Subject: 75 mm indoor FPV quadcopter

Hello,

We make flight electronics and radio gear for the model trade, and we want an aircraft of our own to carry them. It is a tiny ducted FPV quadcopter, 75 mm across the motor diagonal, for beginners and club racers in halls and gardens. We plan 20,000 a year. It will be a middle-priced product, so cost matters, but not ahead of flying well.

Ready to fly, it may weigh 50 g at most and must fit a space 110 mm square and 65 mm high, aerial included. Full thrust should be at least two and a half times the weight. We want a three-minute hover with video running, at about 27 W from one 3.8 V cell. The pilot sets the camera by hand, from level to at least 40 degrees up.

It will hit walls. Expect knocks of fifty times its weight, say 20 N, on the top or on the outer edge of a duct; we would like no lasting damage. The cell must stay in through such a knock, yet come out by hand. An owner must be able to replace broken structure and propellers with small hand tools, without soldering.

It has to take what our dealers stock:
- 450 mAh cells, 58 x 16 x 6.1 mm and 12.6 g, with an A30 connector on the end
- 40 mm propellers for 1.5 mm shafts
- motors that mount by three M1.4 screws on a 6.6 mm circle
- 14 mm wide cameras
- the 5 W digital video transmitter we resell, 30.5 mm square, with 3 mm holes on a 26 mm square

We have a toolroom, machining and sheet-metal cells, presses for plastics and rubber, board assembly and a print room, and we buy from the usual battery, motor, optics, cable and fastener suppliers.

## Design

The brief fixes most of the bought parts, so my work is to pack them between four propellers and hold them together for few grams. I take 43 g as the working mass: motors with propellers 10.7 g, cell 12.6 g, video set with camera and aerial 7.5 g, the plastic parts about 7 g, the controller about 3 g, screws and leads about 2 g. Fifty times that weight is 21 N, which agrees with the 20 N in the brief. The cell alone asks 0.0126 x 9.81 x 50 = 6.2 N of whatever holds it.

**A 30.5 mm board between four propellers**

A 75 mm diagonal puts the rotor axes 26.5 mm out in x and y. If the video board lies square to the aircraft, its rounded corners come within 16.7 mm of the rotor axes, inside the 20 mm propeller radius. Turned 45 degrees, its straight sides face the rotors at 22.2 mm, which leaves 2.2 mm to the blade tips. The 26 mm hole pattern then falls on the x and y axes, 18.4 mm from the centre, where there is room between the ducts.

The board still overhangs the ducts, whose outsides come to 14.4 mm from the centre against the board's 15.25 mm. I could lift the whole stack over the 16.5 mm rims, but that raises the canopy too. I sink the rims toward the middle instead, to about 12.5 mm, and the board's underside passes over them at 15.1 mm. The price is that the blades stand above the rim on the inner side, facing the canopy. On the outer side their leading edges, at about 16.1 mm, stay under the rim.

The flight controller goes below the video board. It is one 1.0 mm board with the flight processor, receiver, step-up converter and four speed controllers. Its edges are scalloped to leave 0.65 mm to the ducts. It floats on four silicone dampers so that motor vibration reaches its gyro less. Silicone spacers carry the video board above it.

The cell could ride on the canopy, but that would raise 12.6 g of 43 g by 36 mm and lift the centre of mass by nearly 11 mm. I put it underneath, fore and aft, with the middle of its pouch 0.5 mm from the rotor centre.

**Thrust from one cell**

I size each rotor for 35 g at 40,000 rpm, which I estimate takes 1.7 mN m. A motor of 10,000 rpm per volt would need 4.0 V for that speed, more than the cell's 3.8 V. At 20,000 rpm per volt it needs 2.0 V and leaves room for sag and losses. Such a motor gives 0.48 mN m per ampere, so 5 A less 0.5 A of idling gives 2.1 mN m, a quarter more than needed. I choose a bought 1002 outrunner with two 1.5 x 4 x 1.2 mm ball bearings. The propeller presses straight onto its shaft.

Four motors at a 6 A peak, with the video, draw about 26 A. The cell is rated 75 x 0.45 = 34 A, and the battery plug 30 A in a burst.

**One moulding that gives**

At 20,000 a year, injection moulding pays for frame and canopy. I use polypropylene for both. It bends where a harder plastic may crack, and a frame of about 5.8 g would weigh 7.7 g in polycarbonate (1.2 against 0.9 g/cm³).

Each duct has a 43.2 mm throat flaring to 44.5 mm, which leaves about 2 mm at the blade tips. On the outer side its wall is 0.8 mm at both edges and about 1.3 mm at the belt. Four struts, 1.9 mm wide, climb from the motor pad to the duct. Full thrust puts 0.1 N on each. Over 16.7 mm, taken as a plain cantilever, that is 1.7 N mm on about 0.4 mm³, or some 4 MPa, so flight loads don't size the struts. Crashes do.

The frame comes from a two-plate mould without slides. The bay for the cell would normally need one, so I stagger its parts: the straps under the cell lie at y ±8.4 mm and the bars over it at ±3.2 mm, and no bar covers a strap. The canopy needs three slides, one for the window and one for each side's pivot hole, scoop and arch. Dampers and spacers are pressed in silicone, 80,000 of each a year. The propellers are a catalogue size, with blades 0.4 mm thick at the tip, and I buy them.

**Holding the cell, and letting it go**

A rubber band would hold the cell but gets lost. I mould the two straps as shallow arches that leave 5.6 mm for a 6.1 mm cell, so inserting it bends them 0.5 mm. I estimate 18 N of pressure. With friction of 0.2 on both faces, that grips with about 7 N. A stop under the front web takes forward knocks.

**Camera, wires and aerial**

The camera hangs between two canopy cheeks, pinched by two screws on spring washers, so it tilts by hand and stays. Ribs stop it at 0 and 45 degrees.

The motor leads plug in under the controller, beside the cell bay, with 0.6 mm between socket and bay. Two 22 AWG wires run to the battery plug and end in a loop of 6 mm radius, with slack to pull the plug off. A four-wire harness feeds the transmitter at 4.8 V. The aerial's coax snaps into a keyhole in the canopy roof, and a ferrule below it keeps a pull off the plug.

**Assembly and repair**

Motors are screwed on from below. The battery plug drops through a window before the rear web, and the controller follows over four posts on the frame. Motor plugs, spacers and transmitter come next. The canopy, with camera and aerial already in it, follows, and four screws cut their thread in the posts. The posts bottom in the canopy's feet, so the screws squeeze the silicone by 0.4 mm and no more. Then come the propellers and the cell. A frame change reverses this with a screwdriver; every lead that must come off has a plug.

**Against the brief**

- Wheelbase 75 mm: met. Size: met, 99.2 mm square and about 57 mm high.
- Mass 50 g: met by the sum, at 43 g.
- Thrust: 4 x 35 / 43 = 3.3 times the weight, to be tested.
- Hover: I estimate 7 A, so 7 x 3.8 = 26.6 W, and 80% of the cell lasts 0.36 / 7 h = 3.1 minutes. Both are to be tested, with little in hand.
- Camera tilt: met, 0 to 45 degrees. At level the window's lower lip hides what lies more than about 40 degrees below the lens axis.
- 20 N on the top: not shown. The stress in the canopy's roof and feet has to be worked out before its mould is made, and the knock tested.
- 20 N on a duct: missed. I expect the rim to move 3 to 6 mm and yield locally. Before the frame's mould is released, the ducts' outer wall and the struts behind it must be stiffened until such a knock leaves no lasting bend and the rim stays off the blades, about 2 mm away; their sections have to be worked out and tested. A stiffer duct costs mass and flight time, and the hover has little to spare.
- Cell retention: not shown. 7 N against 6.2 N is a thin margin on estimates, and polypropylene straps held bent lose force with time. They need more preload, or a catch behind the cell, to be tested with aged straps before release. Removal by hand: met, with about 7 N to pull and 14 mm of pouch standing out behind the bay.
- Repair without soldering: met.
- Stocked cell, propellers, motors, camera and transmitter: met, with a 16.3 mm bay for the 16 mm cell, 43.2 mm ducts and 1.5 mm shafts, three motor holes on 6.6 mm, cheeks 14 mm apart, and 2.9 mm posts in the transmitter's 3 mm holes.
- 20,000 a year: the processes suit it. Middle price: not costed.

Two electrical risks remain. The motor plugs carry 5 A against a catalogue 1 A, and the controller relies on propeller wash for cooling that I haven't worked out. Both need long full-throttle tests. Overheating so close to a lithium cell can start a fire, so the controller must get a thermistor beside each motor socket and one in each speed controller, and cut all four motors back together when any of them passes its limit. The same tests set the limits, and must show before any aircraft goes on sale that the cut comes in time. The model still lacks these thermistors and their cut, the firmer hold on the cell, and the stiffer duct walls and struts.

design.py (build123d, millimetres) builds the pieces and their assembly, and ends with product, the parts list, where each made piece names the folder of its shop programs. Its other words: bodies: what moves as one, the first standing still; joins: how the copies of a body hold; joints: a tree, each at 0 in the pose drawn; holds_by: the pair that keeps a setting, or hand, or load; stops: copies that meet at the end of a range; cables: drawn only; order: each copy with the way it comes from, and how far; show: about six seconds of the product at work; in_place: wound, tied or threaded where it sits; yearly: how many are made in a year; spec: the ratings, loads, sizes and flows of such a product; drives: what moves each axis; balances: it walks, flies, swims or balances. Part 1 of 2:

FILE: design.py
"""75 mm ducted FPV quadcopter. The nose points to -y; the cell cradle stands on z = 0."""

import functools
import math

from build123d import *


# Layout
ARM = 26.5  # rotor axes from the centre, along x and y
STACK_PATTERN = 26  # whoop board standard, turned 45 degrees
POST_R = STACK_PATTERN / math.sqrt(2)
ROTORS = {  # side in x, side in y, sense seen from above (1: anticlockwise), where a blade stands
    "front right": (-1, -1, -1, 112),
    "front left": (1, -1, 1, 83),
    "rear left": (1, 1, -1, 124),
    "rear right": (-1, 1, 1, 75),
}
DRAFT = 0.7
SHUT_OFF = 3  # draft where steel shuts on steel

# Frame
DUCT_BORE, DUCT_MOUTH, DUCT_OUT, DUCT_EDGE = 43.2, 44.5, 46.3, 0.8  # throat, flared top, outside, wall at the lower edge
DUCT_LOW, DUCT_BELT, DUCT_TOP, RIM_ROUND = 10, 12.6, 16.5, 0.3  # the duct is widest at its belt
RIM_DIP = [(14, 12.4), (21, 13.4), (26.5, 15.3), (33, DUCT_TOP + 0.1)]  # the rims sink toward the boards: radius, height
SLOT_W, SLOT_H, CRADLE_WALL, CRADLE_SIDE = 16.3, 6.5, 0.9, 0.8  # 1S stick cell bay, with room for a swollen cell
DECK = CRADLE_WALL + SLOT_H  # underside of the frame's middle
DECK_R, SKIRT_R = 21.2, 28
STRAP_Y, STRAP_W, BAR_Y, BAR_W, RAIL_L = 8.4, 7, 3.2, 2, 27
STRAP_T, STRAP_PRELOAD, STRAP_RAMP, STRAP_ROOT = 1.2, 0.5, 25, 0.4  # the straps arch into the bay, and the cell bends them flat by so much
GUIDE_LOW, MOUTH_L, MOUTH_FLARE = 4.6, 1.2, 0.4  # side guides between the straps; the bay's flared mouth
NOSE_W, NOSE_T, NOSE_LOW, NOSE_GUSSET = 9.2, 1, 3.6, 2.6  # the cell's stop under the front web
PAD_Z, PAD_T, PAD_D, PAD_RELIEF = 2.9, 1.4, 9.8, 3.4
STRUT_W, STRUT_T, STRUT_FOOT, STRUT_SAG = 1.9, 1.5, 5.5, 0.9
BLEND_T, PAD_BLEND, DUCT_BLEND = 1.1, 3, 1.6  # the struts flare into pad and duct
WEB_W, WEB_COVE = 1.4, 4.2
RIB, FORK_AT, FORK_ANGLE, FORK_L, FORK_TOP = 0.9, 23.8, 36, 6, 13
SEAT_D, SEAT_FLATS, SEAT_T, SEAT_TIE, REAR_TIE = 4.8, 3.8, 1.3, 1.8, 2.8
POST_D, POST_PILOT, PILOT_DEPTH, POST_LEAD = 3, 1.1, 5.2, 0.25
BOSS_AT, BOSS_D, BOSS_HOLE, BOSS_TOP = 27.8, 3.6, 1.2, 16.2

# Board stack, from the seats up
SEAT_Z = DECK + SEAT_T
DAMPER_D, DAMPER_WAIST, DAMPER_FOOT, DAMPER_HEAD = 5, 4, 1.6, 1.4
BOARD_T = 1.0
FC_Z = SEAT_Z + DAMPER_FOOT
FC_LOBE, FC_GAP = 3.2, 0.65  # corner radius; air between board and ducts
SPACER_D, SPACER_H, SPACER_SQUEEZE = 4.8, 2.4, 0.4  # the screws squeeze spacer and damper by so much
SPACER_Z = FC_Z + BOARD_T + DAMPER_HEAD
VTX_Z = SPACER_Z + SPACER_H
VTX_TOP = VTX_Z + BOARD_T
VTX_SIDE, VTX_CORNER, VTX_HOLE = 30.5, 2, 3
POST_TOP = VTX_TOP + 0.9  # the posts pass through both boards and enter the canopy's feet

# Motor 1002, heights from its mounting face
MOTOR_Z = PAD_Z + PAD_T
MOTOR_PCD, SCREW_D, SCREW_PITCH, SCREW_HOLE = 6.6, 1.4, 0.3, 1.6  # whoop motor standard: 3 x M1.4 on 6.6
LEAD_TURN = 25  # the leads leave beside the strut that points to the side web
BASE_T, LOBE_D, TUBE_D, TUBE_TOP = 1.7, 2.6, 4.7, 5.1
STATOR_D, STATOR_H, STATOR_Z, TEETH, TOOTH_W = 10, 2, 2.6, 9, 0.9
AIR_GAP, MAGNET_T, POLES = 0.15, 0.4, 12  # the rest of the bell's wall is the steel ring that returns the flux
BEARING_D, BEARING_W, BEARING_ZS = 4, 1.2, (0.2, 3.9)  # 681X
BELL_D, RING_Z, RING_TOP, COLLAR_D, PROP_SEAT = 12.2, 2.3, 5, 3.4, 7.7
SHAFT_D, SHAFT_FOOT, SHAFT_TOP, GROOVE_D = 1.5, -0.8, 12.5, 1.1
SHIM_T, CLIP_T, CLIP_D, RACE_D = 0.2, 0.3, 2.8, 2.2
COIL_R, COIL_T, VENTS = (3.05, 4.4), 0.55, 6

# Propeller, of the 40 mm three-blade size for 1.5 mm shafts; heights from the hub's underside
PROP_Z = MOTOR_Z + PROP_SEAT
BLADES, HUB_D, HUB_H = 3, 6.4, 5.3
HUB_BORE, HUB_LEAD = SHAFT_D - 0.02, 0.3  # a push fit
POCKET_R, POCKET_W, POCKET_DEPTH, POCKET_ARC = 2, 1, 0.5, 70
BLADE = [  # station; y and z of the leading and of the trailing edge; greatest thickness. The blades run below the ducts' outer rims
    (2.2, 1.7, 3.8, -1.6, 1.0, 1.4),
    (4.2, 3.2, 3.9, -1.3, 0.9, 1.1),
    (6.5, 5.0, 4.0, -0.7, 0.9, 0.85),
    (9.5, 6.5, 4.1, -0.3, 1.1, 0.7),
    (13, 6.6, 4.1, -0.7, 1.5, 0.6),
    (16.5, 5.0, 4.1, -1.5, 2.2, 0.5),
    (19.85, 2.4, 4.1, -2.4, 2.9, 0.4),
]
CAMBER, TRAILING_EDGE = 0.06, 0.15  # camber as a share of the chord

# Camera
PIVOT_Y, PIVOT_Z = -3.4, 26.7
TILT, TILT_RANGE = 20, (0, 45)
CAM_W, CAM_H, CAM_CORNER, CAM_FRONT, CAM_BACK, CAM_BOARD = 14, 13, 2, 1.5, 3.2, 0.8  # 14 mm nano camera
HOLDER_D, HOLDER_END, LENS_D, LENS_THREAD, LENS_END, GLASS_D = 9.8, 4.5, 8, 7, 9.1, 3.6

# Canopy
CANOPY_WALL, CANOPY_Z, CANOPY_AXIS = 0.9, 17.6, -2
DOME = [  # height, then radii about the canopy's axis at every 30 degrees from the nose to the tail
    (CANOPY_Z, 14.0, 11.8, 10.4, 10.5, 11.5, 13.7, 16.0),
    (21, 13.7, 11.6, 10.2, 10.2, 11.1, 12.9, 15.0),
    (24.5, 13.0, 11.2, 10.0, 9.9, 10.6, 12.0, 13.7),
    (28, 10.8, 10.2, 9.7, 9.6, 10.0, 11.0, 12.1),
    (31.3, 8.5, 8.7, 9.1, 9.3, 9.4, 9.7, 10.2),
    (34, 6.7, 7.0, 8.1, 8.7, 8.4, 8.1, 8.2),
    (36, 5.2, 5.5, 6.6, 7.3, 6.7, 6.1, 6.0),
    (37.2, 3.5, 3.8, 4.6, 5.1, 4.6, 4.0, 3.8),
    (37.7, 1.6, 1.8, 2.1, 2.3, 2.1, 1.8, 1.6),
]
WINDOW_Y, WINDOW_Z, WINDOW_LEAN, WINDOW_W, WINDOW_L, WINDOW_RIM = -11.5, 30.4, 33, 10.4, 14.8, 0.8
SNOUT_DEPTH, SNOUT_FLARE = 5.5, 1.3
FOOT_T, FOOT_R, FOOT_ROOT, FOOT_BOSS, FOOT_HOLE = 1.3, 2.3, 5.6, 4.5, 1.6
LEG_TOE, LEG_TOP = 16.4, 24
CHEEK_X, CHEEK_T, CHEEK_LOW, CHEEK_SPAN = CAM_W / 2, 1.1, 21.6, (-9, 0.4)
CHEEK_RELIEF = [(1.4, 29.8), (-3.2, 20.6)]
SCOOP = [(-2.2, 29.6), (-4.6, 24.8)]  # ends of the recess that sinks each pivot screw
SCOOP_W = 4.2
ARCH = [(5.2, CANOPY_Z - 1), (3.2, 27.5), (6.6, 27.5), (11.2, CANOPY_Z - 1)]  # cooling arches beside the tail
ROOF_HOLE_Y, ROOF_HOLE_L, ROOF_HOLE_W = -0.6, 4.6, (2.2, 3.8)
CLEAT_AT, CLEAT_LOW, CLEAT_BOSS, CLEAT_THROAT, CLEAT_GRIP = (1.2, 3.2), 34.6, 2.8, 0.9, 0.04  # a keyhole at the roof hole's edge holds the antenna's cable behind the camera's sweep
LENS_ROOM = 0.4  # behind the window's lower lip
STOP_W, STOP_ARM = 1.4, 4  # how far the stops stand in from the cheeks, and from the pivot

# Screws
HEAD_D, HEAD_H, MOTOR_SCREW, CAMERA_SCREW, STACK_SCREW = 2.5, 0.8, 3, 4.5, 6
WASHER_D, WASHER_BORE, WASHER_T = 3, 1.5, 0.25  # DIN 137 A, 0.45 high when free

# Sockets under the flight controller
SOCKET_X, SOCKET_Y, SOCKET_SIZE, SOCKET_PITCH = 11.15, 3.4, (3.2, 5.5, 4.2), 1.25  # PicoBlade 53047
PLUG_SIZE, PLUG_DEPTH, PLUG_GRIP = (2.4, 4.3, 4.2), 3.2, 0.02  # PicoBlade 51021
USB_X, USB_SIZE = -14.35, (2.9, 8, 5.5)  # USB Micro-B, upright

# Socket of the video harness, on top of the flight controller
HEADER_Y, HEADER_SIZE, HEADER_PITCH, HEADER_PLUG = -13.25, (6.6, 4.3, 1.4), 1.2, (5.4, 3.6, 1.1)  # JST ACH, 4 pins

# Cell
CELL_SIZE, CELL_NECK = (16, 53, 6.1), (14, 5, 4)  # the pouch, and the taped end with its tabs
CELL_NOSE = -ARM + NOSE_T / 2
CELL_END, CELL_AXIS = CELL_NOSE + CELL_SIZE[1] + CELL_NECK[1], DECK - CELL_SIZE[2] / 2
BT_SIZE, BT_BASE, BT_NOSE, BT_PITCH, BT_PIN, BT_SLEEVE = (6.4, 7.5, 3.6), 1.5, 4, 2.6, 1, 1.6  # A30 plug, which mates with BT2.0
BT_SHROUD, BT_PLAY, BT_KEY, BT_RECESS = 0.5, 0.05, 1.1, 0.9  # the pins stand back in the shroud, so a reversed socket never reaches them

# Wire holes of the flight controller
BATTERY_PADS = {"plus": (5.6, 11.3), "minus": (3.4, 13.8)}
RADIO_PAD = (-13.3, 5.3)

# Parts on the video transmitter
CAN_TOP, CAN_TOP_AT, CAN_UNDER, CAN_WALL = (13, 13, 1.3), (0, -3.5), (21, 21, 1.4), 0.15
PORT_SIZE, PORT_AT = (5.8, 2.3, 1.9), (-8.9, -11)
CHIP_SIZE, COIL_SIZE, CRYSTAL_SIZE, FLAT_SIZE = (1, 0.5, 0.5), (2, 1.6, 1), (2, 1.4, 0.7), (7, 1.4, 0.7)
CHIP_ROWS = [(-12.6, -7.1, -45, 3), (-11.4, -5.9, -45, 3), (-4.9, -15.3, -45, 3), (-3.8, -13.9, -45, 3), (5.2, -13.6, 45, 2), (11.6, -7.4, 45, 6), (10.4, 8.4, -45, 5), (-7.6, 11.4, 45, 4), (-10.2, 9.5, 45, 3), (-6.5, -13.7, -45, 1)]  # first part, way of the row, count
CHIP_PITCH, PROCESSOR_SIZE = 0.85, (14, 14, 1.2)
VIDEO_PADS, PAD_SIZE = [(11.4 - 1.1 * k, 8.6 + 1.1 * k) for k in range(4)], (1.4, 1, 0.15)  # on the underside
BUTTON_AT, BUTTON_SIZE, BUTTON_KNOB = (3.8, -16.4), (2, 1.5, 0.5), (0.9, 0.3)
COILS, CRYSTALS = [(7.7, -11.2), (9.6, -9.2)], [(-14.5, 4.6), (-15.2, -4.1)]

# Video antenna
AERIAL_AT, AERIAL_WAY = (4.3, 4, 43.6), (6.7, 5.2, 13)
AERIAL = [(3, 4), (3.8, 7.5), (2.8, 4)]  # diameter and length of each step of its sleeve
UFL_AT, UFL_D, UFL_H, COAX_D = (-11.3, 7.2), 2, 1.25, 1.13  # U.FL
CRIMP_END, CRIMP_Z, COAX_IN = 3, 1.3, 1.6
FERRULE_D, FERRULE_L = 2, 1  # crimped on the cable under the roof
MIPI_AT, MIPI_DROP, MIPI_TOP = (0, 8), 2, 1.2  # sockets of the camera lead

# Wires and their ways
MOTOR_WIRE, BATTERY_WIRE = 0.7, 1.6  # 30 and 22 AWG over the insulation
LEAD_WAY = [(21.6, 14.2, 5.3), (19, 10.2, 4.4), (15.2, 8.4, 3.7)]  # they leave the room under the USB socket free
BATTERY_START = {"plus": [(5.3, 13.8, 8.6)], "minus": [(1.2, 15, 8.4), (-2, 15.4, 8.5)]}
BATTERY_WAY = [(3.5, 17.4, 9.2), (3.2, 19.6, 9.2), (2.2, 21.2, 9.2), (1.7, 26.5, 9), (1.3, 32, 11), (1.3, 38, 15.5)]
BATTERY_LOOP = 6  # radius; the loop has the slack to pull the plug off
HARNESS_WAY, HARNESS_PITCH, HARNESS_Z = [(0.3, -7.6), (2.4, -3.6), (3.4, 0.4), (4.6, 4.4), (7, 7.5)], 0.8, 13.05
CAMERA_WAY = [(1.4, 9, 20.3), (4.2, 7.4, 21.2), (6.2, 4.4, 19.8), (6.4, 0.3, 18.3), (4.4, -4.2, 18), (0, -6, 18), (-4.2, -3.8, 18), (-4.6, 0.4, 18.2), (-2.8, 3.2, 19.2), (-0.6, 3.5, 21.4)]  # a 45 mm lead, coiled under the camera
COAX_WAY = [(-3.8, 7.1, 18.7), (-0.5, 6.9, 22.3), (1, 6.7, 25.7)]
COAX_BEND, COAX_TURN = 4.5, 45  # under the ferrule the coax turns aft round the camera, at its least bend radius
RADIO_WAY = [(-14.3, 5, 13.3), (-16.4, 5.2, 14.2), (-16.9, 6.2, 16.6), (-15, 6.6, 19), (-12.6, 3.5, 21.2), (-12.4, -1.5, 22.1), (-12.2, -5, 20.3), (-11.8, -6.6, 17.9), (-10.4, -8, 17.1)]

LOW = (Align.CENTER, Align.CENTER, Align.MIN)
HIGH = (Align.CENTER, Align.CENTER, Align.MAX)
DUCT_R = DUCT_BORE / 2
lean = lambda height, angle=DRAFT: height * math.tan(math.radians(angle))


def lead_angle(sx, sy):
    """The way in which a motor's leads leave it."""
    return -sy * 90 - sx * sy * LEAD_TURN


def motor_place(sx, sy):
    return Location((sx * ARM, sy * ARM, MOTOR_Z), (0, 0, lead_angle(sx, sy)))


# ---------------------------------------------------------------- frame

def duct_outside(z):
    return DUCT_OUT / 2 - lean(z - DUCT_LOW)


def strut_line(rise=0.0):
    """Three points, as radius and height, of the arc on which the struts climb from a pad to its duct."""
    return [(STRUT_FOOT, PAD_Z + rise), ((STRUT_FOOT + DUCT_R) / 2, (PAD_Z + DUCT_LOW) / 2 - STRUT_SAG + rise), (DUCT_R + 0.2, DUCT_LOW + rise)]


@functools.cache
def frame_underside(reach=80, floor=-12):
    """All that lies under the frame: a deck in the middle, a step up to the ducts, and a bowl under each set of struts."""
    with BuildPart() as under:
        with BuildSketch(Plane.XZ):
            Polygon((0, floor), (reach, floor), (reach, DUCT_BELT), (SKIRT_R, DUCT_BELT), (DECK_R, DECK), (0, DECK), align=None)
        revolve(axis=Axis.Z)
        with BuildPart(mode=Mode.PRIVATE) as bowl:
            with BuildSketch(Plane.XZ):
                with BuildLine():
                    arc = ThreePointArc(*strut_line())
                    tuck = RadiusArc((DUCT_R + DUCT_EDGE, DUCT_LOW), (duct_outside(DUCT_BELT), DUCT_BELT + 0.2), -12)
                    Line(arc @ 1, tuck @ 0)
                    Polyline(tuck @ 1, (0, (tuck @ 1).Y), (0, PAD_Z), arc @ 0)
                make_face()
            revolve(axis=Axis.Z)
        with GridLocations(2 * ARM, 2 * ARM, 2, 2):
            add(bowl.part, rotation=(0, 0, 45), mode=Mode.SUBTRACT)
    return under.part


@functools.cache
def duct():
    """One duct with its struts and motor pad, deeper than it stays."""
    start = DECK - 1
    with BuildPart() as strut:
        with BuildLine(Plane.XZ) as path:
            arc = ThreePointArc(*strut_line(STRUT_T))
        with BuildSketch(Plane(arc @ 0, x_dir=(0, -1, 0), z_dir=-(arc % 0))) as section:
            Rectangle(STRUT_W, STRUT_T + 1, align=(Align.CENTER, Align.MAX))
            fillet(section.vertices().group_by(Axis.Y)[-1], 0.7)
        revolve(axis=Axis(path.edge().arc_center, (0, -1, 0)), revolution_arc=math.degrees(arc.length / path.edge().radius) + 1)
        extrude(strut.faces().filter_by(GeomType.PLANE).sort_by(Axis.X)[0], amount=2)
        Cylinder(DUCT_R + 0.6, 2 * DUCT_TOP, mode=Mode.INTERSECT)
    with BuildPart() as blends:
        with BuildSketch(Plane.XY.offset(PAD_Z - 1)) as plan:
            Circle(DUCT_R + 0.5)
            Circle(DUCT_R + 0.15, mode=Mode.SUBTRACT)
            Circle(PAD_D / 2 - 0.05)
            with PolarLocations(0, 2, 45, 180):
                Rectangle(2 * DUCT_R + 0.6, STRUT_W - 0.3)
            corners = lambda r: plan.vertices().filter_by(lambda v: abs(math.hypot(v.X, v.Y) - r) < 0.01 and abs(abs(v.X) - abs(v.Y)) < STRUT_W)
            fillet(corners(PAD_D / 2 - 0.05), PAD_BLEND)
            fillet(corners(DUCT_R + 0.15), DUCT_BLEND)
        extrude(amount=DUCT_TOP)
        with BuildSketch(Plane.XZ):
            with BuildLine():
                arc = ThreePointArc(*strut_line(BLEND_T))
                Polyline(arc @ 1, (DUCT_R + 0.4, (arc @ 1).Y), (DUCT_R + 0.4, DUCT_LOW - 1), (STRUT_FOOT + 4, PAD_Z - 1), (0, PAD_Z - 1), (0, (arc @ 0).Y), arc @ 0)
            make_face()
        revolve(axis=Axis.Z, mode=Mode.INTERSECT)
    with BuildPart() as ring:
        with BuildSketch(Plane.XZ) as wall:
            with BuildLine():
                flare = RadiusArc((DUCT_R, DUCT_LOW - 0.5), (DUCT_MOUTH / 2, DUCT_TOP), 90)
                Polyline(flare @ 1, (duct_outside(DUCT_TOP), DUCT_TOP), (duct_outside(start), start), (DUCT_R - lean(DUCT_LOW - start), start), flare @ 0)
            make_face()
            fillet(wall.vertices().group_by(Axis.Y)[-1], RIM_ROUND)
        revolve(axis=Axis.Z)
        with PolarLocations(0, 4, 45):
            add(strut.part)
        add(blends.part)
        with Locations((0, 0, PAD_Z - 1)):
            Cylinder(PAD_D / 2, PAD_T + 1, align=LOW)
        with Locations((0, 0, MOTOR_Z)):
            Cone(PAD_D / 2 - 0.2, PAD_D / 2 + 0.8, 1, align=LOW, mode=Mode.SUBTRACT)  # flat seat for the motor
    return ring.part


@functools.cache
def bridge(forked=True):
    """What joins two ducts, on the +x axis: the web, a fork behind it, and a board seat with its ties. Without the fork, the battery plug drops through."""
    start, half = DECK - 1, ARM - DUCT_MOUTH / 2 - 0.05
    with BuildPart() as part:
        with BuildSketch(Plane.XY.offset(start)):
            with Locations((ARM, 0)):
                Rectangle(2 * WEB_COVE, 2 * half)
                with GridLocations(2 * WEB_COVE + WEB_W, 1, 2, 1):
                    Circle(WEB_COVE, mode=Mode.SUBTRACT)
        extrude(amount=DUCT_TOP - start, taper=DRAFT)
        with BuildSketch(Plane.XY.offset(start)):
            with Locations((POST_R, 0)):
                Circle(SEAT_D / 2)
                Rectangle(SEAT_FLATS, SEAT_D + 1, mode=Mode.INTERSECT)
        extrude(amount=SEAT_Z - start, taper=DRAFT)
        with BuildSketch(Plane.XY.offset(start)):
            with Locations((POST_R, 0)):
                Rectangle(SEAT_TIE if forked else REAR_TIE, 10.9 if forked else 11)
        extrude(amount=DECK + CRADLE_WALL - start, taper=DRAFT)
        if forked:
            with BuildSketch(Plane.XY.offset(start)):
                with Locations((FORK_AT, 0)):
                    for turn, length in ((0, ARM - FORK_AT), (90 + FORK_ANGLE, FORK_L), (-90 - FORK_ANGLE, FORK_L)):
                        Rectangle(length, RIB, rotation=turn, align=(Align.MIN, Align.CENTER))
            extrude(amount=FORK_TOP - start, taper=DRAFT)
            with BuildSketch(Plane.XZ):
                Polygon((POST_R, start), (FORK_AT, start), (FORK_AT, SEAT_Z + 2.1), (DECK_R, SEAT_Z), (POST_R, SEAT_Z), align=None)
            extrude(amount=RIB / 2, both=True)
    return part.part


@functools.cache
def frame_top():
    """The frame as seen from above, before its underside is cut."""
    start = DECK - 1
    with BuildPart() as top:
        with GridLocations(2 * ARM, 2 * ARM, 2, 2):
            add(duct(), rotation=(0, 0, 45))
        for turn in (0, 90, 180, 270):
            add(bridge(forked=turn != 90), rotation=(0, 0, turn))
        with BuildSketch(Plane.XZ):
            with BuildLine():
                dip = Spline(*RIM_DIP, tangents=((1, 0), (1, 0.05)))
                Polyline(dip @ 1, (RIM_DIP[-1][0], DUCT_TOP + 1), (0, DUCT_TOP + 1), (0, RIM_DIP[0][1]), dip @ 0)
            make_face()
        revolve(axis=Axis.Z, mode=Mode.SUBTRACT)
        with Locations((-BOSS_AT, 0, start)):  # holder for an upright aerial, on the right web only
            Cone(BOSS_D / 2, BOSS_D / 2 - lean(BOSS_TOP - start), BOSS_TOP - start, align=LOW)
            Cone(BOSS_HOLE / 2 - lean(BOSS_TOP - start), BOSS_HOLE / 2, BOSS_TOP - start, align=LOW, mode=Mode.SUBTRACT)
        with BuildSketch(Plane.XY.offset(start)):  # rails of the cradle
            with GridLocations(SLOT_W + CRADLE_SIDE, 1, 2, 1):
                Rectangle(CRADLE_SIDE, RAIL_L)
        extrude(amount=SEAT_Z - start)
        with BuildSketch(Plane.XY.offset(start)):  # bars over the cell
            with GridLocations(1, 2 * BAR_Y, 1, 2):
                Rectangle(SLOT_W, BAR_W)
        extrude(amount=DECK + CRADLE_WALL - start)
        with BuildPart(mode=Mode.PRIVATE) as post:
            with BuildSketch(Plane.XZ):
                tip, pilot, slope = POST_D / 2 - lean(POST_TOP - SEAT_Z, 0.55), POST_PILOT / 2, lean(PILOT_DEPTH, 0.3)
                Polygon((0, SEAT_Z), (POST_D / 2, SEAT_Z), (tip, POST_TOP - 2 * POST_LEAD), (tip - POST_LEAD, POST_TOP), (SCREW_D / 2, POST_TOP),
                        (pilot + slope, POST_TOP - POST_LEAD), (pilot - slope, POST_TOP - PILOT_DEPTH), (0, POST_TOP - PILOT_DEPTH), align=None)
            revolve(axis=Axis.Z)
        with PolarLocations(POST_R, 4):
            add(post.part)
        for sx, sy, *_ in ROTORS.values():
            with Locations(motor_place(sx, sy)):
                Cylinder(PAD_RELIEF / 2, 3 * PAD_T, align=HIGH, mode=Mode.SUBTRACT)
                with PolarLocations(MOTOR_PCD / 2, 3, 60):
                    Cylinder(SCREW_HOLE / 2, 3 * PAD_T, align=HIGH, mode=Mode.SUBTRACT)
    return top.part


def cradle(hollow=True):
    """What hangs under the deck: two sprung straps with their legs, the guides between them, the flared mouth and the cell's stop."""
    flare, bay, out = lean(DECK, SHUT_OFF), SLOT_W / 2, SLOT_W / 2 + CRADLE_SIDE
    floor, crown, rear = bay - lean(SLOT_H), DECK - CELL_SIZE[2] + STRAP_PRELOAD, STRAP_Y + STRAP_W / 2
    with BuildPart() as part:
        for y in (-STRAP_Y, STRAP_Y):
            with BuildSketch(Plane.XY), Locations((0, y)):
                Rectangle(2 * (out - lean(DECK)), STRAP_W)
            with BuildSketch(Plane.XY.offset(DECK)), Locations((0, y)):
                Rectangle(2 * out, STRAP_W + 2 * flare)
            loft()
        with BuildSketch(Plane.XZ):
            with BuildLine():
                belly = ThreePointArc((-floor, 0), (0, crown - STRAP_T), (floor, 0))
                Line(belly @ 1, belly @ 0)
            make_face()
        extrude(amount=ARM, both=True, mode=Mode.SUBTRACT)
        if hollow:
            with BuildSketch(Plane.XZ) as slot:
                with BuildLine():
                    arch = ThreePointArc((-floor, CRADLE_WALL), (0, crown), (floor, CRADLE_WALL))
                    Polyline(arch @ 1, (bay, DECK), (-bay, DECK), arch @ 0)
                make_face()
                fillet(slot.vertices().group_by(Axis.Y)[0], STRAP_ROOT)
            extrude(amount=ARM, both=True, mode=Mode.SUBTRACT)
            for y in (-STRAP_Y, STRAP_Y):  # a ramp leads the cell onto each crown
                with Locations(Location((0, y + STRAP_W / 2, crown - STRAP_PRELOAD - 0.05), (-STRAP_RAMP, 0, 0))):
                    Box(2 * floor - 1, 4, 1, align=LOW, mode=Mode.SUBTRACT)
        for side in (1, -1):
            with BuildSketch(Plane.XZ):
                slope = lean(DECK - GUIDE_LOW)
                Polygon(*[(side * x, z) for x, z in ((bay + slope, GUIDE_LOW), (out - slope, GUIDE_LOW), (out, DECK), (bay, DECK))][::side], align=None)
            extrude(amount=STRAP_Y - STRAP_W / 2 + 0.1, both=True)
            for z, slope in ((CRADLE_WALL, lean(SLOT_H)), (DECK, 0)):
                with BuildSketch(Plane.XY.offset(z)):
                    corners = (bay, rear), (out - slope, rear), (out - slope, rear + MOUTH_L + flare), (bay + MOUTH_FLARE, rear + MOUTH_L + flare)
                    Polygon(*[(side * x, y) for x, y in corners][::side], align=None)
            loft()
        with BuildSketch(Plane.XY.offset(DUCT_BELT + 0.4)), Locations((0, -ARM)):
            Rectangle(NOSE_W, NOSE_T + 0.1)
        extrude(amount=NOSE_LOW - DUCT_BELT - 0.4, taper=0.5)
        for side in (1, -1):
            with BuildSketch(Plane.YZ.offset(side * (NOSE_W - CRADLE_SIDE - 0.2) / 2)):
                Polygon((-ARM, NOSE_LOW + 0.5), (-ARM, DUCT_BELT), (-ARM - NOSE_GUSSET, DUCT_BELT), (-ARM - NOSE_GUSSET, DUCT_LOW - 0.5), align=None)
            extrude(amount=CRADLE_SIDE / 2, both=True)
    return part.part


def make_frame():
    with BuildPart() as frame:
        add(frame_top())
        add(frame_underside(), mode=Mode.SUBTRACT)
        add(cradle())
    return frame.part


# ---------------------------------------------------------------- propellers

def blade_point(row, s, side=0):
    """y and z at the share s of the chord from the leading edge: on the mean line, or with side 1 or -1 on the upper or lower face."""
    _, y1, z1, y0, z0, thickness = row
    chord = math.hypot(y1 - y0, z1 - z0)
    half = (thickness - 0.35 * TRAILING_EDGE) * 1.3 * math.sqrt(s) * (1 - s) + TRAILING_EDGE * s / 2
    return y1 + (y0 - y1) * s, z1 + (z0 - z1) * s + (4 * CAMBER * chord * s * (1 - s) + side * half) * chord / (y1 - y0)


@functools.cache
def blade():
    """Thin cambered aerofoils, round at the nose and tapering to the trailing edge."""
    shares = [k / 6 for k in range(-6, 7)]
    with BuildPart() as part:
        for row in BLADE:
            with BuildSketch(Plane.YZ.offset(row[0])):
                with BuildLine():
                    skin = Edge.make_spline([Vector(blade_point(row, u * u, math.copysign(1, u))) for u in shares], parameters=shares)
                    add(skin)
                    Line(skin @ 1, skin @ 0)
                make_face()
        loft()
    return part.part


def make_propeller_ccw():
    with BuildPart() as propeller:
        Cone(HUB_D / 2, HUB_D / 2 - lean(HUB_H), HUB_H, align=LOW, rotation=(0, 0, 70))
        fillet(propeller.edges().group_by(Axis.Z)[-1], 0.25)
        with PolarLocations(0, BLADES):
            add(blade())
        with BuildSketch(Plane.XY.offset(HUB_H)):
            with BuildLine(mode=Mode.PRIVATE):
                arc = CenterArc((0, 0), POCKET_R, 0, POCKET_ARC)
            with PolarLocations(0, BLADES):
                SlotArc(arc, POCKET_W)
        extrude(amount=-POCKET_DEPTH, taper=25, mode=Mode.SUBTRACT)
        Cylinder(HUB_BORE / 2, HUB_H, align=LOW, mode=Mode.SUBTRACT)
        Cone(HUB_BORE / 2 + HUB_LEAD, HUB_BORE / 2, HUB_LEAD, align=LOW, mode=Mode.SUBTRACT)
    return propeller.part


def make_propeller_cw():
    with BuildPart() as propeller:
        add(make_propeller_ccw())
        mirror(about=Plane.XZ, mode=Mode.REPLACE)
    return propeller.part


# ---------------------------------------------------------------- canopy

def faired(rows):
    """The rows with one more between each two, on a smooth curve."""
    beyond = lambda end, next_one, third: [3 * a - 3 * b + c for a, b, c in zip(end, next_one, third)]
    more = [beyond(*rows[:3]), *rows, beyond(*rows[:-4:-1])]
    between = [[(9 * (b + c) - a - d) / 16 for a, b, c, d in zip(*more[k:k + 4])] for k in range(len(rows) - 1)]
    return [row for pair in zip(rows, between) for row in pair] + rows[-1:]


@functools.cache
def dome(wall=0.0):
    """The canopy's smooth body, or with a wall the room in it."""
    rows = faired(DOME)
    with BuildPart() as body:
        for k, (z, *radii) in enumerate(rows):
            below, above = rows[max(k - 1, 0)], rows[min(k + 1, len(rows) - 1)]
            slopes = [math.atan2(a - b, above[0] - below[0]) for a, b in zip(below[1:], above[1:])]
            drop = wall * math.sin(sum(slopes) / len(slopes)) if k else wall
            radii = [r - (wall - drop * math.sin(s) * bool(k)) / math.cos(s) for r, s in zip(radii, slopes)]
            ring = [(r * math.sin(math.radians(30 * i)), CANOPY_AXIS - r * math.cos(math.radians(30 * i))) for i, r in enumerate(radii + radii[-2:0:-1])]
            with BuildSketch(Plane.XY.offset(z - drop)):
                with BuildLine():
                    add(Edge.make_spline([Vector(p) for p in ring[6:] + ring[:6]], periodic=True, parameters=list(range(13))))
                make_face()
        loft()
    return body.part


def oval(back, grow):
    """The window's outline, so far behind the rim and so much larger all round."""
    plane = Plane((0, WINDOW_Y + back, WINDOW_Z), x_dir=(1, 0, 0), z_dir=(0, -math.cos(math.radians(WINDOW_LEAN)), math.sin(math.radians(WINDOW_LEAN))))
    with BuildSketch(plane) as outline:
        SlotOverall(WINDOW_L + 2 * grow[1], WINDOW_W + 2 * grow[0], rotation=90)
    return outline.sketch


def window():
    with BuildPart() as tunnel:
        loft([oval(-1, (0.02, 0.02)), oval(8, (-0.16, -0.16))])
    return tunnel.part


def leg(inset=0.0):
    """The buttress over a side foot, or with an inset its hollow; the toe stays solid."""
    low = CANOPY_Z - bool(inset)
    with BuildPart() as part:
        with BuildSketch(Plane.XZ):
            with BuildLine():
                slope = RadiusArc((LEG_TOE - 3 * inset, CANOPY_Z + FOOT_T - inset * 0.6), (9.2 - inset, LEG_TOP - inset * 0.6), 13)
                Polyline(slope @ 1, (6, (slope @ 1).Y), (6, low), ((slope @ 0).X, low), slope @ 0)
            make_face()
        extrude(amount=FOOT_ROOT, both=True)
        with BuildSketch(Plane.XY.offset(low)):
            Polygon((5, -FOOT_ROOT + inset), (POST_R, -FOOT_R + 0.3 + inset), (POST_R, FOOT_R - 0.3 - inset), (5, FOOT_ROOT - inset), align=None)
        extrude(amount=LEG_TOP - low, taper=8, mode=Mode.INTERSECT)
    return part.part


@functools.cache
def canopy_outside():
    with BuildPart() as body:
        add(dome())
        loft([oval(0, (WINDOW_RIM, WINDOW_RIM)), oval(SNOUT_DEPTH, (WINDOW_RIM + SNOUT_FLARE, WINDOW_RIM + 0.1))])
        with BuildSketch(Plane.XY.offset(CANOPY_Z)):
            with PolarLocations(POST_R, 4):
                Circle(FOOT_R)
                Polygon((0.35, FOOT_R - 0.03), (5 - POST_R, FOOT_ROOT), (5 - POST_R, -FOOT_ROOT), (0.35, -FOOT_R + 0.03), align=None)
        extrude(amount=FOOT_T)
        with PolarLocations(0, 2):
            add(leg())
    return body.part


def tilt_stops():
    """Ribs on the cheeks. The camera's front meets one pair with its top when level, the other with its bottom at full tilt."""
    most = math.radians(TILT_RANGE[1])
    with BuildPart() as stops:
        for z, y, length in ((PIVOT_Z + 3, PIVOT_Y - CAM_FRONT - 0.03, 5), (CHEEK_LOW, PIVOT_Y - CAM_FRONT * math.cos(most) - STOP_ARM * math.sin(most) + RIB / 2, RIB)):
            with BuildSketch(Plane.XY.offset(z)):
                with Locations((CHEEK_X - STOP_W, y)):
                    Rectangle(STOP_W + 0.6, length, align=(Align.MIN, Align.MAX))
                mirror(about=Plane.YZ)
            extrude(amount=DOME[-1][0] - CANOPY_Z, taper=-0.55)
        with Locations(Location((0, PIVOT_Y, PIVOT_Z), (-TILT_RANGE[1], 0, 0)) * Pos(Y=-CAM_FRONT)):
            Box(2 * CAM_W, CAM_W, CAM_W, align=(Align.CENTER, Align.MIN, Align.MAX), mode=Mode.SUBTRACT)
    return stops.part


def cheeks():
    """They grip the camera; their lower edges follow the scoops, so that the wall stays thin."""
    with BuildPart() as part:
        with BuildSketch(Plane.XY.offset(CHEEK_LOW)):
            with Locations((CHEEK_X + lean(PIVOT_Z + 2 - CHEEK_LOW, 0.55), CHEEK_SPAN[0])):
                Rectangle(4, CHEEK_SPAN[1] - CHEEK_SPAN[0], align=Align.MIN)
            mirror(about=Plane.YZ)
        extrude(amount=DOME[-1][0] - CANOPY_Z, taper=-0.55)
        with BuildSketch(Plane.YZ):
            Polygon(*CHEEK_RELIEF, (CHEEK_RELIEF[0][0], CHEEK_RELIEF[1][1]), align=None)
        extrude(amount=2 * CHEEK_X, both=True, mode=Mode.SUBTRACT)
    return part.part


def lens_room():
    """It clears the front of the lens when the camera is level."""
    half, front = LENS_D / 2 + LENS_ROOM, PIVOT_Y - LENS_END - LENS_ROOM
    with BuildPart() as part:
        with BuildSketch(Plane.XY.offset(PIVOT_Z + 1)) as plan:
            with Locations((0, front)):
                Rectangle(2 * half, LENS_D / 2, align=(Align.CENTER, Align.MIN))
            chamfer(plan.vertices().group_by(Axis.Y)[0], 0.7)
        extrude(amount=CANOPY_Z - PIVOT_Z - 1.5, taper=-0.55)
    return part.part


@functools.cache
def canopy_room():
    with BuildPart() as room:
        add(dome(CANOPY_WALL))
        with PolarLocations(0, 2):
            add(leg(CANOPY_WALL))
        add(cheeks(), mode=Mode.SUBTRACT)
        add(lens_room())
        add(tilt_stops(), mode=Mode.SUBTRACT)
        with Locations((*CLEAT_AT, CLEAT_LOW)):
            Cone(CLEAT_BOSS / 2, CLEAT_BOSS / 2 + lean(3, 2), 3, align=LOW, mode=Mode.SUBTRACT)
    return room.part


def side_cuts(side, reach=14):
    """The scoop, pivot hole and arch of one side."""
    with BuildPart() as cuts:
        with BuildSketch(Plane.YZ.offset(CHEEK_X + CHEEK_T)):
            SlotCenterPoint((Vector(SCOOP[0]) + Vector(SCOOP[1])) / 2, SCOOP[0], SCOOP_W)
        extrude(amount=reach - CHEEK_X - CHEEK_T, taper=-2)
        with BuildSketch(Plane.YZ.offset(CHEEK_X - 1)), Locations((PIVOT_Y, PIVOT_Z)):
            Circle(SCREW_HOLE / 2)
        extrude(amount=CHEEK_T + 1)
        with BuildSketch(Plane.YZ.offset(1)) as arch:
            Polygon(*ARCH[::-1], align=None)
            fillet(arch.vertices().group_by(Axis.Y)[-1], 1.75)
        extrude(amount=reach - 1)
        if side < 0:
            mirror(about=Plane.YZ, mode=Mode.REPLACE)
    return cuts.part


def roof_hole():
    with BuildPart() as hole:
        with BuildSketch(Plane.XY.offset(34.5)) as outline:
            front, back = ROOF_HOLE_Y - ROOF_HOLE_L / 2, ROOF_HOLE_Y + ROOF_HOLE_L / 2
            Polygon((-ROOF_HOLE_W[0] / 2, front), (ROOF_HOLE_W[0] / 2, front), (ROOF_HOLE_W[1] / 2, back), (-ROOF_HOLE_W[1] / 2, back), align=None)
            fillet(outline.vertices(), 0.9)
        extrude(amount=4, taper=-2)
        with BuildSketch(Plane.XY.offset(34.5)), Locations(CLEAT_AT):
            Circle((COAX_D - CLEAT_GRIP) / 2)
            Rectangle(CLEAT_THROAT, CLEAT_AT[1] - back + 0.7, align=(Align.CENTER, Align.MAX))
        extrude(amount=4)
    return hole.part


def foot_bosses():
    with BuildPart() as bosses:
        with Locations((0, 0, VTX_TOP)), PolarLocations(POST_R, 4):
            Cone(FOOT_BOSS / 2 - 0.05, FOOT_BOSS / 2, CANOPY_Z - VTX_TOP, align=LOW)
    return bosses.part


def foot_holes():
    with BuildPart() as holes:
        with Locations((0, 0, VTX_TOP)), PolarLocations(POST_R, 4):
            Cylinder(FOOT_HOLE / 2, CANOPY_Z + FOOT_T - VTX_TOP, align=LOW)
            Cone(POST_D / 2 + 0.05, POST_D / 2 - 0.05, POST_TOP - VTX_TOP, align=LOW)  # the post's socket
    return holes.part


def make_canopy():
    with BuildPart() as canopy:
        add(canopy_outside())
        add(canopy_room(), mode=Mode.SUBTRACT)
        add(foot_bosses())
        for cut in (window(), side_cuts(1), side_cuts(-1), roof_hole(), foot_holes()):
            add(cut, mode=Mode.SUBTRACT)
    return canopy.part


# ---------------------------------------------------------------- board stack

def make_flight_controller():
    with BuildPart() as board:
        with BuildSketch():
            RectangleRounded(STACK_PATTERN + 2 * FC_LOBE, STACK_PATTERN + 2 * FC_LOBE, FC_LOBE, rotation=45)
            with GridLocations(2 * ARM, 2 * ARM, 2, 2):
                Circle(DUCT_OUT / 2 + FC_GAP, mode=Mode.SUBTRACT)
            with PolarLocations(POST_R, 4):
                Circle(DAMPER_WAIST / 2, mode=Mode.SUBTRACT)
        extrude(amount=BOARD_T)
    return board.part


def make_damper():
    height = DAMPER_FOOT + BOARD_T + DAMPER_HEAD
    with BuildPart() as damper:
        with BuildSketch(Plane.XZ) as half:
            with Locations((POST_D / 2, 0)):
                Rectangle((DAMPER_D - POST_D) / 2, height, align=Align.MIN)
            with Locations((DAMPER_WAIST / 2, DAMPER_FOOT)):
                Rectangle(DAMPER_D, BOARD_T, align=Align.MIN, mode=Mode.SUBTRACT)  # the board sits in this waist
            rim = half.vertices().group_by(Axis.X)[-1].sort_by(Axis.Y)
            fillet([rim[0], rim[-1]], 0.5)
            chamfer(half.vertices().group_by(Axis.X)[0], 0.2)
        revolve(axis=Axis.Z)
    return damper.part


def make_spacer():
    with BuildPart() as spacer:
        Cylinder(SPACER_D / 2, SPACER_H + SPACER_SQUEEZE, align=LOW)
        Cylinder(POST_D / 2, SPACER_H + SPACER_SQUEEZE, align=LOW, mode=Mode.SUBTRACT)
        chamfer(spacer.edges().filter_by(GeomType.CIRCLE).group_by(SortBy.RADIUS)[0], 0.3)
    return spacer.part


def make_block(size, edge=0.0):
    """A small part on a board."""
    with BuildPart() as block:
        Box(*size, align=LOW)
        if edge:
            fillet(block.edges().filter_by(Axis.Z), edge)
    return block.part


def make_motor_socket():
    """Its mouth is at the top; the rib of the plug runs in the slot."""
    with BuildPart() as socket:
        Box(*SOCKET_SIZE, align=LOW)
        with Locations((0, 0, SOCKET_SIZE[2])):
            Box(*PLUG_SIZE[:2], PLUG_DEPTH, align=HIGH, mode=Mode.SUBTRACT)
            with Locations((0, PLUG_SIZE[1] / 2)):
                Box(0.7, 0.6, PLUG_DEPTH, align=HIGH, mode=Mode.SUBTRACT)
    return socket.part


def make_motor_plug():
    with BuildPart() as plug:
        Box(PLUG_SIZE[0] + PLUG_GRIP, *PLUG_SIZE[1:], align=LOW)
        with Locations((0, PLUG_SIZE[1] / 2)):
            Box(0.6, 0.5, PLUG_SIZE[2], align=LOW)  # key
        with Locations((0, 0, PLUG_SIZE[2])):
            Box(PLUG_SIZE[0] + 0.5, SOCKET_SIZE[1], PLUG_SIZE[2] - PLUG_DEPTH - 0.4, align=HIGH)  # grip
    return plug.part


def make_usb_socket():
    with BuildPart() as socket:
        with BuildSketch() as shell:
            Rectangle(*USB_SIZE[:2])
            chamfer(shell.vertices().group_by(Axis.X)[0], 0.9)
            fillet(shell.vertices(), 0.5)
        extrude(amount=USB_SIZE[2])
        with BuildSketch(Plane.XY.offset(USB_SIZE[2])):
            offset(shell.sketch, -0.3, mode=Mode.ADD)
            with Locations((0.3, 0)):
                Rectangle(0.6, 5, mode=Mode.SUBTRACT)  # tongue
        extrude(amount=-3.5, mode=Mode.SUBTRACT)
    return socket.part


def make_harness_socket():
    """The plug is pressed in from above, and its wires leave toward +y."""
    with BuildPart() as socket:
        Box(*HEADER_SIZE, align=LOW)
        with Locations((0, HEADER_SIZE[1] / 2, HEADER_SIZE[2])):
            Box(*HEADER_PLUG, align=(Align.CENTER, Align.MAX, Align.MAX), mode=Mode.SUBTRACT)
            with Locations((0, 1 - HEADER_PLUG[1])):
                Box(HEADER_PLUG[0] + 0.6, 0.9, HEADER_PLUG[2], align=HIGH, mode=Mode.SUBTRACT)
    return socket.part


def make_harness_plug():
    with BuildPart() as plug:
        with Locations((0, HEADER_SIZE[1] / 2, HEADER_SIZE[2])):
            Box(HEADER_PLUG[0] + PLUG_GRIP, *HEADER_PLUG[1:], align=(Align.CENTER, Align.MAX, Align.MAX))
            with Locations((0, 1 - HEADER_PLUG[1])):
                Box(HEADER_PLUG[0] + 0.5, 0.8, HEADER_PLUG[2], align=HIGH)  # keys
    return plug.part


def make_video_board():
    with BuildPart() as board:
        with BuildSketch():
            RectangleRounded(VTX_SIDE, VTX_SIDE, VTX_CORNER, rotation=45)
            with PolarLocations(POST_R, 4):
                Circle(VTX_HOLE / 2, mode=Mode.SUBTRACT)
        extrude(amount=BOARD_T)
    return board.part


def make_can(size):
    with BuildPart() as can:
        with BuildSketch():
            RectangleRounded(*size[:2], 1)
        extrude(amount=size[2])
        with BuildSketch():
            RectangleRounded(size[0] - 2 * CAN_WALL, size[1] - 2 * CAN_WALL, 1 - CAN_WALL)
        extrude(amount=size[2] - CAN_WALL, mode=Mode.SUBTRACT)
    return can.part


def make_video_port():
    with BuildPart() as port:
        Box(*PORT_SIZE, align=LOW)
        with Locations((0, -PORT_SIZE[1] / 2, PORT_SIZE[2] / 2)):
            Box(PORT_SIZE[0] - 1.4, PORT_SIZE[1] * 1.3, PORT_SIZE[2] / 2, mode=Mode.SUBTRACT)
    return port.part


def make_video_button():
    with BuildPart() as button:
        add(make_block(BUTTON_SIZE, 0.2))
        with Locations((0, 0, BUTTON_SIZE[2])):
            Cylinder(BUTTON_KNOB[0] / 2, BUTTON_KNOB[1], align=LOW)
    return button.part


def make_coax_socket():
    with BuildPart() as socket:
        Box(2.6, 2.6, 0.35, align=LOW)
        Cylinder(UFL_D / 2, UFL_H, align=LOW)
    return socket.part


def make_coax_plug():
    with BuildPart() as plug:
        with Locations((0, 0, 0.4)):
            Cylinder(UFL_D / 2 + 0.3, 1.7, align=LOW)
        with Locations((CRIMP_END, 0, CRIMP_Z)):
            Box(CRIMP_END, 1.6, 1.6, align=(Align.MAX, Align.CENTER, Align.CENTER))  # crimp round the cable
            Cylinder(COAX_D / 2, 2 * COAX_IN, rotation=(0, 90, 0), mode=Mode.SUBTRACT)
        Cylinder((UFL_D - PLUG_GRIP) / 2, UFL_H, align=LOW, mode=Mode.SUBTRACT)
    return plug.part


def make_lead_plug():
    """It caps a flat socket."""
    with BuildPart() as plug:
        with Locations((0, 0, 0.1)):
            Box(FLAT_SIZE[0] + 0.8, FLAT_SIZE[1] + 0.8, MIPI_TOP - 0.1, align=LOW)
        add(make_block((FLAT_SIZE[0], FLAT_SIZE[1] - PLUG_GRIP, FLAT_SIZE[2]), 0.3), mode=Mode.SUBTRACT)
    return plug.part


def make_antenna():
    with BuildPart() as sleeve:
        z = 0
        for d, length in AERIAL:
            with Locations((0, 0, z)):
                Cylinder(d / 2, length, align=LOW)
            z += length
        fillet(sleeve.edges().filter_by(GeomType.CIRCLE).group_by(SortBy.RADIUS)[-1], 0.35)
        fillet(sleeve.edges().group_by(Axis.Z)[-1] + sleeve.edges().group_by(Axis.Z)[0], 0.6)
        Cylinder(COAX_D / 2 + 0.02, COAX_IN, align=LOW, mode=Mode.SUBTRACT)
    return sleeve.part


def make_antenna_lead():
    """The coax is stiff enough to carry the dipole."""
    start, way = Vector(*UFL_AT, VTX_TOP + CRIMP_Z) + (CRIMP_END, 0, 0), Vector(AERIAL_WAY).normalized()
    under, over = Vector(*CLEAT_AT, CLEAT_LOW - FERRULE_L - 0.1), Vector(*CLEAT_AT, DOME[-2][0] - 0.3)
    turn = math.radians(COAX_TURN)
    knee = under + Vector(0, 1 - math.cos(turn), -math.sin(turn)) * COAX_BEND
    with BuildPart() as lead:
        with BuildLine() as path:
            Line(start - (COAX_IN, 0, 0), start + (0.5, 0, 0))
            rise = Spline(start + (0.5, 0, 0), *COAX_WAY, knee, tangents=((1, 0, 0), (0, -math.sin(turn), math.cos(turn))))
            TangentArc(knee, under, tangent=rise % 1)
            Line(under, over)
            Spline(over, Vector(AERIAL_AT) - way * 0.5, tangents=((0, 0, 1), way))
            Line(Vector(AERIAL_AT) - way * 0.5, Vector(AERIAL_AT) + way * COAX_IN)
        with BuildSketch(Plane(start - (COAX_IN, 0, 0), z_dir=(1, 0, 0))):
            Circle(COAX_D / 2)
        sweep(path=path.wire())
    return lead.part


# ---------------------------------------------------------------- motor

def ring(outer, inner, z, height):
    with BuildPart() as part:
        with BuildSketch(Plane.XY.offset(z)):
            Circle(outer / 2)
            Circle(inner / 2, mode=Mode.SUBTRACT)
        extrude(amount=height)
    return part.part


def make_motor_base():
    with BuildPart() as base:
        with BuildSketch():
            Circle(TUBE_D / 2 + 0.4)
            with PolarLocations(MOTOR_PCD / 4, 3, 60):
                SlotCenterToCenter(MOTOR_PCD / 2, LOBE_D)
        extrude(amount=BASE_T)
        Box(BELL_D / 2, LOBE_D, 0.8, align=(Align.MIN, Align.CENTER, Align.MIN))  # shelf for the leads
        Cylinder(TUBE_D / 2, TUBE_TOP, align=LOW)
        Cylinder(BEARING_D / 2 - 0.3, TUBE_TOP, align=LOW, mode=Mode.SUBTRACT)
        Cylinder(BEARING_D / 2, BEARING_ZS[0] + BEARING_W, align=LOW, mode=Mode.SUBTRACT)
        with Locations((0, 0, BEARING_ZS[1])):
            Cylinder(BEARING_D / 2, BEARING_W, align=LOW, mode=Mode.SUBTRACT)
        with PolarLocations(MOTOR_PCD / 2, 3, 60):
            Cylinder(SCREW_D / 2, BASE_T, align=LOW, mode=Mode.SUBTRACT)
    return base.part


def make_motor_core():
    with BuildPart() as core:
        with BuildSketch(Plane.XY.offset(STATOR_Z)):
            Circle(STATOR_D / 2)
            Circle(STATOR_D / 2 - 0.4, mode=Mode.SUBTRACT)
            with PolarLocations(STATOR_D / 2, TEETH, 180 / TEETH):
                Rectangle(2, 0.7, mode=Mode.SUBTRACT)  # slot openings
            with PolarLocations(STATOR_D / 2 - 1.4, TEETH):
                Rectangle(2.4, TOOTH_W)
            Circle(TUBE_D / 2 + 0.6)
            Circle(TUBE_D / 2, mode=Mode.SUBTRACT)
        extrude(amount=STATOR_H)
    return core.part


def make_motor_winding():
    with BuildPart() as coil:
        with BuildSketch(Plane.YZ.offset(COIL_R[0])), Locations((0, STATOR_Z + STATOR_H / 2)):
            RectangleRounded(TOOTH_W + 2 * COIL_T, STATOR_H + 2 * COIL_T, COIL_T + 0.2)
            Rectangle(TOOTH_W, STATOR_H, mode=Mode.SUBTRACT)
        extrude(amount=COIL_R[1] - COIL_R[0])
    with BuildPart() as winding:
        with PolarLocations(0, TEETH):
            add(coil.part)
        add(ring(2 * COIL_R[0] + 0.4, TUBE_D + 0.3, STATOR_Z - 0.45, 0.35))  # crossovers and star point
        with Locations((COIL_R[1] - 0.7, 0, 0.8)):
            Box(1, 2.2, STATOR_Z - 1.1, align=LOW)  # the three phase ends
    return winding.part

def make_motor_cap():
    shaft, rim, collar = SHAFT_D / 2, BELL_D / 2, COLLAR_D / 2
    with BuildPart() as cap:
        with BuildSketch(Plane.XZ):
            Polygon((shaft, TUBE_TOP), (1.1, TUBE_TOP), (1.1, 5.5), (2, 6.1), (4.9, 5.3), (5.2, RING_TOP), (rim, RING_TOP), (rim, 5.3), (rim - 0.5, 5.8), (2.4, 6.7), (collar, 7.2), (collar, PROP_SEAT), (shaft, PROP_SEAT), align=None)
        revolve(axis=Axis.Z)
        with BuildSketch(Plane.XY.offset(RING_TOP), mode=Mode.PRIVATE) as vent:
            Polygon((2.6, -0.5), (5.2, -1.5), (4.9, 2.2), (2.6, 0.8), align=None)
            fillet(vent.vertices(), 0.45)
        with BuildSketch(Plane.XY.offset(RING_TOP)), PolarLocations(0, VENTS):
            add(vent.sketch_local)
        extrude(amount=PROP_SEAT, mode=Mode.SUBTRACT)
    return cap.part


def make_motor_magnet():
    with BuildPart() as magnet:
        with BuildSketch(Plane.XZ), Locations((STATOR_D / 2 + AIR_GAP, STATOR_Z - 0.1)):
            Rectangle(MAGNET_T, STATOR_H + 0.2, align=Align.MIN)
        revolve(axis=Axis.Z, revolution_arc=300 / POLES)
    return magnet.part


def make_motor_shaft():
    with BuildPart() as shaft:
        with Locations((0, 0, SHAFT_FOOT)):
            Cylinder(SHAFT_D / 2, SHAFT_TOP - SHAFT_FOOT, align=LOW)
        chamfer(shaft.edges().filter_by(GeomType.CIRCLE), 0.2)
        add(ring(CLIP_D, GROOVE_D, BEARING_ZS[0] - SHIM_T - CLIP_T, CLIP_T), mode=Mode.SUBTRACT)
    return shaft.part


def make_motor_clip():
    with BuildPart() as clip:
        add(ring(CLIP_D, GROOVE_D, BEARING_ZS[0] - SHIM_T - CLIP_T, CLIP_T))
        Box(CLIP_D, GROOVE_D - 0.15, 2, align=(Align.MIN, Align.CENTER, Align.CENTER), mode=Mode.SUBTRACT)
    return clip.part


# ---------------------------------------------------------------- camera: the origin is its pivot, the lens looks along -y

def make_camera_body():
    with BuildPart() as body:
        with BuildSketch(Plane.XZ.offset(-CAM_BACK)):
            RectangleRounded(CAM_W, CAM_H, CAM_CORNER)
        extrude(amount=CAM_BACK + CAM_FRONT)
        with BuildSketch(Plane.XZ):
            Circle(HOLDER_D / 2)
        extrude(amount=HOLDER_END)
        chamfer(body.edges().group_by(Axis.Y)[0], 0.4)
        with BuildSketch(Plane.XZ.offset(-CAM_BACK)):
            Circle(LENS_THREAD / 2)
        extrude(amount=CAM_BACK + HOLDER_END, mode=Mode.SUBTRACT)
        Cylinder(SCREW_D / 2, CAM_W, rotation=(0, 90, 0), mode=Mode.SUBTRACT)
    return body.part


def make_camera_lens():
    with BuildPart() as lens:
        with BuildSketch(Plane.XY):
            neck, rim, eye = LENS_THREAD / 2, LENS_D / 2, GLASS_D / 2
            Polygon((0, -1), (0, 0.9 - LENS_END), (eye, 0.9 - LENS_END), (eye, 0.5 - LENS_END), (eye + 0.5, 0.5 - LENS_END), (rim - 1, -LENS_END), (rim - 0.5, -LENS_END), (rim, 0.5 - LENS_END),
                    (rim, 2.6 - LENS_END), (neck, 3.1 - LENS_END), (neck, -1), align=None)
        revolve(axis=Axis.Y)
    return lens.part


def make_camera_glass():
    with BuildPart() as glass:
        with BuildSketch(Plane.XY):
            with BuildLine():
                crown = RadiusArc((0, 0.1 - LENS_END), (GLASS_D / 2, 0.5 - LENS_END), -4.3)
                Polyline(crown @ 1, (GLASS_D / 2, 0.9 - LENS_END), (0, 0.9 - LENS_END), crown @ 0)
            make_face()
        revolve(axis=Axis.Y)
    return glass.part


def make_camera_board():
    with BuildPart() as board:
        with BuildSketch(Plane.XZ.offset(-CAM_BACK)):
            RectangleRounded(CAM_W - 0.4, CAM_H, CAM_CORNER)
        extrude(amount=-CAM_BOARD)
        with Locations((0, CAM_BACK - 0.3)):
            Box(4.8, 0.6, 4)  # image sensor
        with Locations(CAMERA_SOCKET):
            add(make_block(FLAT_SIZE, 0.3))
    return board.part


# ---------------------------------------------------------------- cell and screws

def make_cell():
    """The origin is the middle of the end that carries the socket."""
    with BuildPart() as cell:
        with Locations((0, -CELL_NECK[1])):
            Box(*CELL_SIZE, align=(Align.CENTER, Align.MAX, Align.CENTER))
        fillet(cell.edges(), 1.2)
        with BuildSketch(Plane.XZ):
            RectangleRounded(CELL_NECK[0], CELL_NECK[2], 1.2)
        extrude(amount=CELL_NECK[1] + 1)
    return cell.part


def keyed(inset, y):
    """The outline of the battery connector at y, so far inside its outside; the two upper corners are cut off as its key."""
    with BuildSketch(Plane.XZ.offset(-y)) as outline:
        Rectangle(BT_SIZE[0] - 2 * inset, BT_SIZE[2] - 2 * inset)
        chamfer(outline.vertices().group_by(Axis.Y)[-1], BT_KEY - inset * (2 - math.sqrt(2)))
    return outline.sketch


def make_cell_socket():
    with BuildPart() as socket:
        extrude(keyed(BT_SHROUD + BT_PLAY, BT_BASE), amount=-BT_NOSE)
        chamfer(socket.edges().group_by(Axis.Y)[-1], 0.25)
        extrude(keyed(0, 0), amount=-BT_BASE)
        with BuildSketch(Plane.XZ), GridLocations(BT_PITCH, 1, 2, 1):
            Circle(BT_SLEEVE / 2)
        extrude(amount=-BT_BASE - BT_NOSE, mode=Mode.SUBTRACT)
    return socket.part


def make_cell_contact():
    """A sleeve on one of the cell's tabs; it grips a pin of the plug."""
    with BuildPart() as contact:
        Cylinder(BT_SLEEVE / 2, BT_BASE + BT_NOSE, align=LOW)
        with Locations((0, 0, BT_BASE + BT_NOSE)):
            Cylinder(BT_PIN / 2 - 0.01, BT_NOSE, align=HIGH, mode=Mode.SUBTRACT)
    return contact.part


def make_battery_plug():
    """Its shroud takes the socket's nose one way up only."""
    with BuildPart() as plug:
        extrude(keyed(0, 0), amount=-BT_SIZE[1])
        extrude(keyed(BT_SHROUD, 0), amount=-BT_NOSE - BT_PLAY, mode=Mode.SUBTRACT)
        with BuildSketch(Plane.XZ), GridLocations(BT_PITCH, 1, 2, 1):
            Circle(BT_PIN / 2)
        extrude(amount=-BT_SIZE[1], mode=Mode.SUBTRACT)
    return plug.part


def make_battery_pin():
    with BuildPart() as pin:
        with Locations((0, 0, BT_BASE + BT_SIZE[1])):
            Cylinder(BT_PIN / 2, BT_SIZE[1] - BT_RECESS, align=HIGH)
        fillet(pin.edges().group_by(Axis.Z)[0], 0.35)
    return pin.part


def make_screw(length):
    """Pan head with a cross recess; the origin is under the head."""
    with BuildPart() as screw:
        Cylinder(HEAD_D / 2, HEAD_H, align=LOW)
        fillet(screw.edges().group_by(Axis.Z)[-1], 0.45)
        Cylinder(SCREW_D / 2, length, align=HIGH)
        chamfer(screw.edges().group_by(Axis.Z)[0], 0.2)
        with Locations((0, 0, HEAD_H)), PolarLocations(0, 2, angular_range=180):
            Box(1.4, 0.35, 0.55, align=HIGH, mode=Mode.SUBTRACT)
    return screw.part


# ---------------------------------------------------------------- places

MOTORS = [motor_place(sx, sy) for sx, sy, *_ in ROTORS.values()]
POSTS = [Location((POST_R * math.cos(k * math.pi / 2), POST_R * math.sin(k * math.pi / 2), 0)) for k in range(4)]
SOCKETS = [Location((sx * SOCKET_X, sy * SOCKET_Y, FC_Z), (180, 0, 0)) for sx, sy, *_ in ROTORS.values()]
CAMERA = Location((0, PIVOT_Y, PIVOT_Z), (-TILT, 0, 0))
CAMERA_SOCKET = Location((0, CAM_BACK + CAM_BOARD, -MIPI_DROP), (-90, 0, 0))
PIVOTS = [Location((side * (CHEEK_X + CHEEK_T), PIVOT_Y, PIVOT_Z), (0, side * 90, 0)) for side in (1, -1)]
CHIPS = [Location((x, y, VTX_TOP), (0, 0, way)) * Location((k * CHIP_PITCH, 0, 0), (0, 0, 90)) for x, y, way, count in CHIP_ROWS for k in range(count)]
CONTACTS = [Location((side * BT_PITCH / 2, CELL_END, CELL_AXIS), (-90, 0, 0)) for side in (1, -1)]
PLUG_END = CELL_END + BT_BASE + BT_SIZE[1]
HEADER = Location((0, HEADER_Y, FC_Z + BOARD_T))


def propeller_places(sense):
    return [Location((sx * ARM, sy * ARM, PROP_Z), (0, 0, angle)) for sx, sy, spin, angle in ROTORS.values() if spin == sense]


def cable(d, finish, points, first=None, last=None, bodies=None):
    """A smooth run through the points, which leaves and arrives along first and last."""
    points = [Vector(p) for p in points]
    ways = [points[min(k + 1, len(points) - 1)] - points[max(k - 1, 0)] for k in range(len(points))]
    ways[0], ways[-1] = Vector(first or ways[0]), Vector(last or ways[-1])
    return {"d": d, "finish": finish, "through": [[body, list(p), list(way.normalized())] for body, p, way in zip(bodies or ["frame"] * len(points), points, ways)]}


def motor_leads(sx, sy, steps=12, turns=2):
    """Three twisted wires from a motor's winding to its plug."""
    place, plug_end = motor_place(sx, sy), FC_Z - SOCKET_SIZE[2] + PLUG_DEPTH - PLUG_SIZE[2]
    on_motor = lambda x, y: (place * Location((x, y, 1.25))).position
    run = Edge.make_spline([on_motor(9, 0), *(Vector(sx * x, sy * y, z) for x, y, z in LEAD_WAY)])
    leads = []
    for k in (-1, 0, 1):
        points = [on_motor(COIL_R[1] - 0.2, k * 0.75), on_motor(BELL_D / 2 + 0.3, k * 0.75)]
        for i in range(steps + 1):
            angle = 2 * math.pi * (turns * i / steps + k / 3)
            across = Vector(0, 0, 1).cross(run % (i / steps)).normalized()
            points.append(run @ (i / steps) + (across * math.sin(angle) + Vector(0, 0, math.cos(angle))) * 0.45)
        y = sy * SOCKET_Y - sx * k * SOCKET_PITCH
        points += [(sx * (SOCKET_X + 0.3 + sx * sy * k * 0.75), sy * (SOCKET_Y + 3.4) - sx * k * 0.4, plug_end - 1.7), (sx * SOCKET_X, y, plug_end)]
        leads.append(cable(MOTOR_WIRE, "black silicone", points, last=(0, 0, 1)))
    return leads
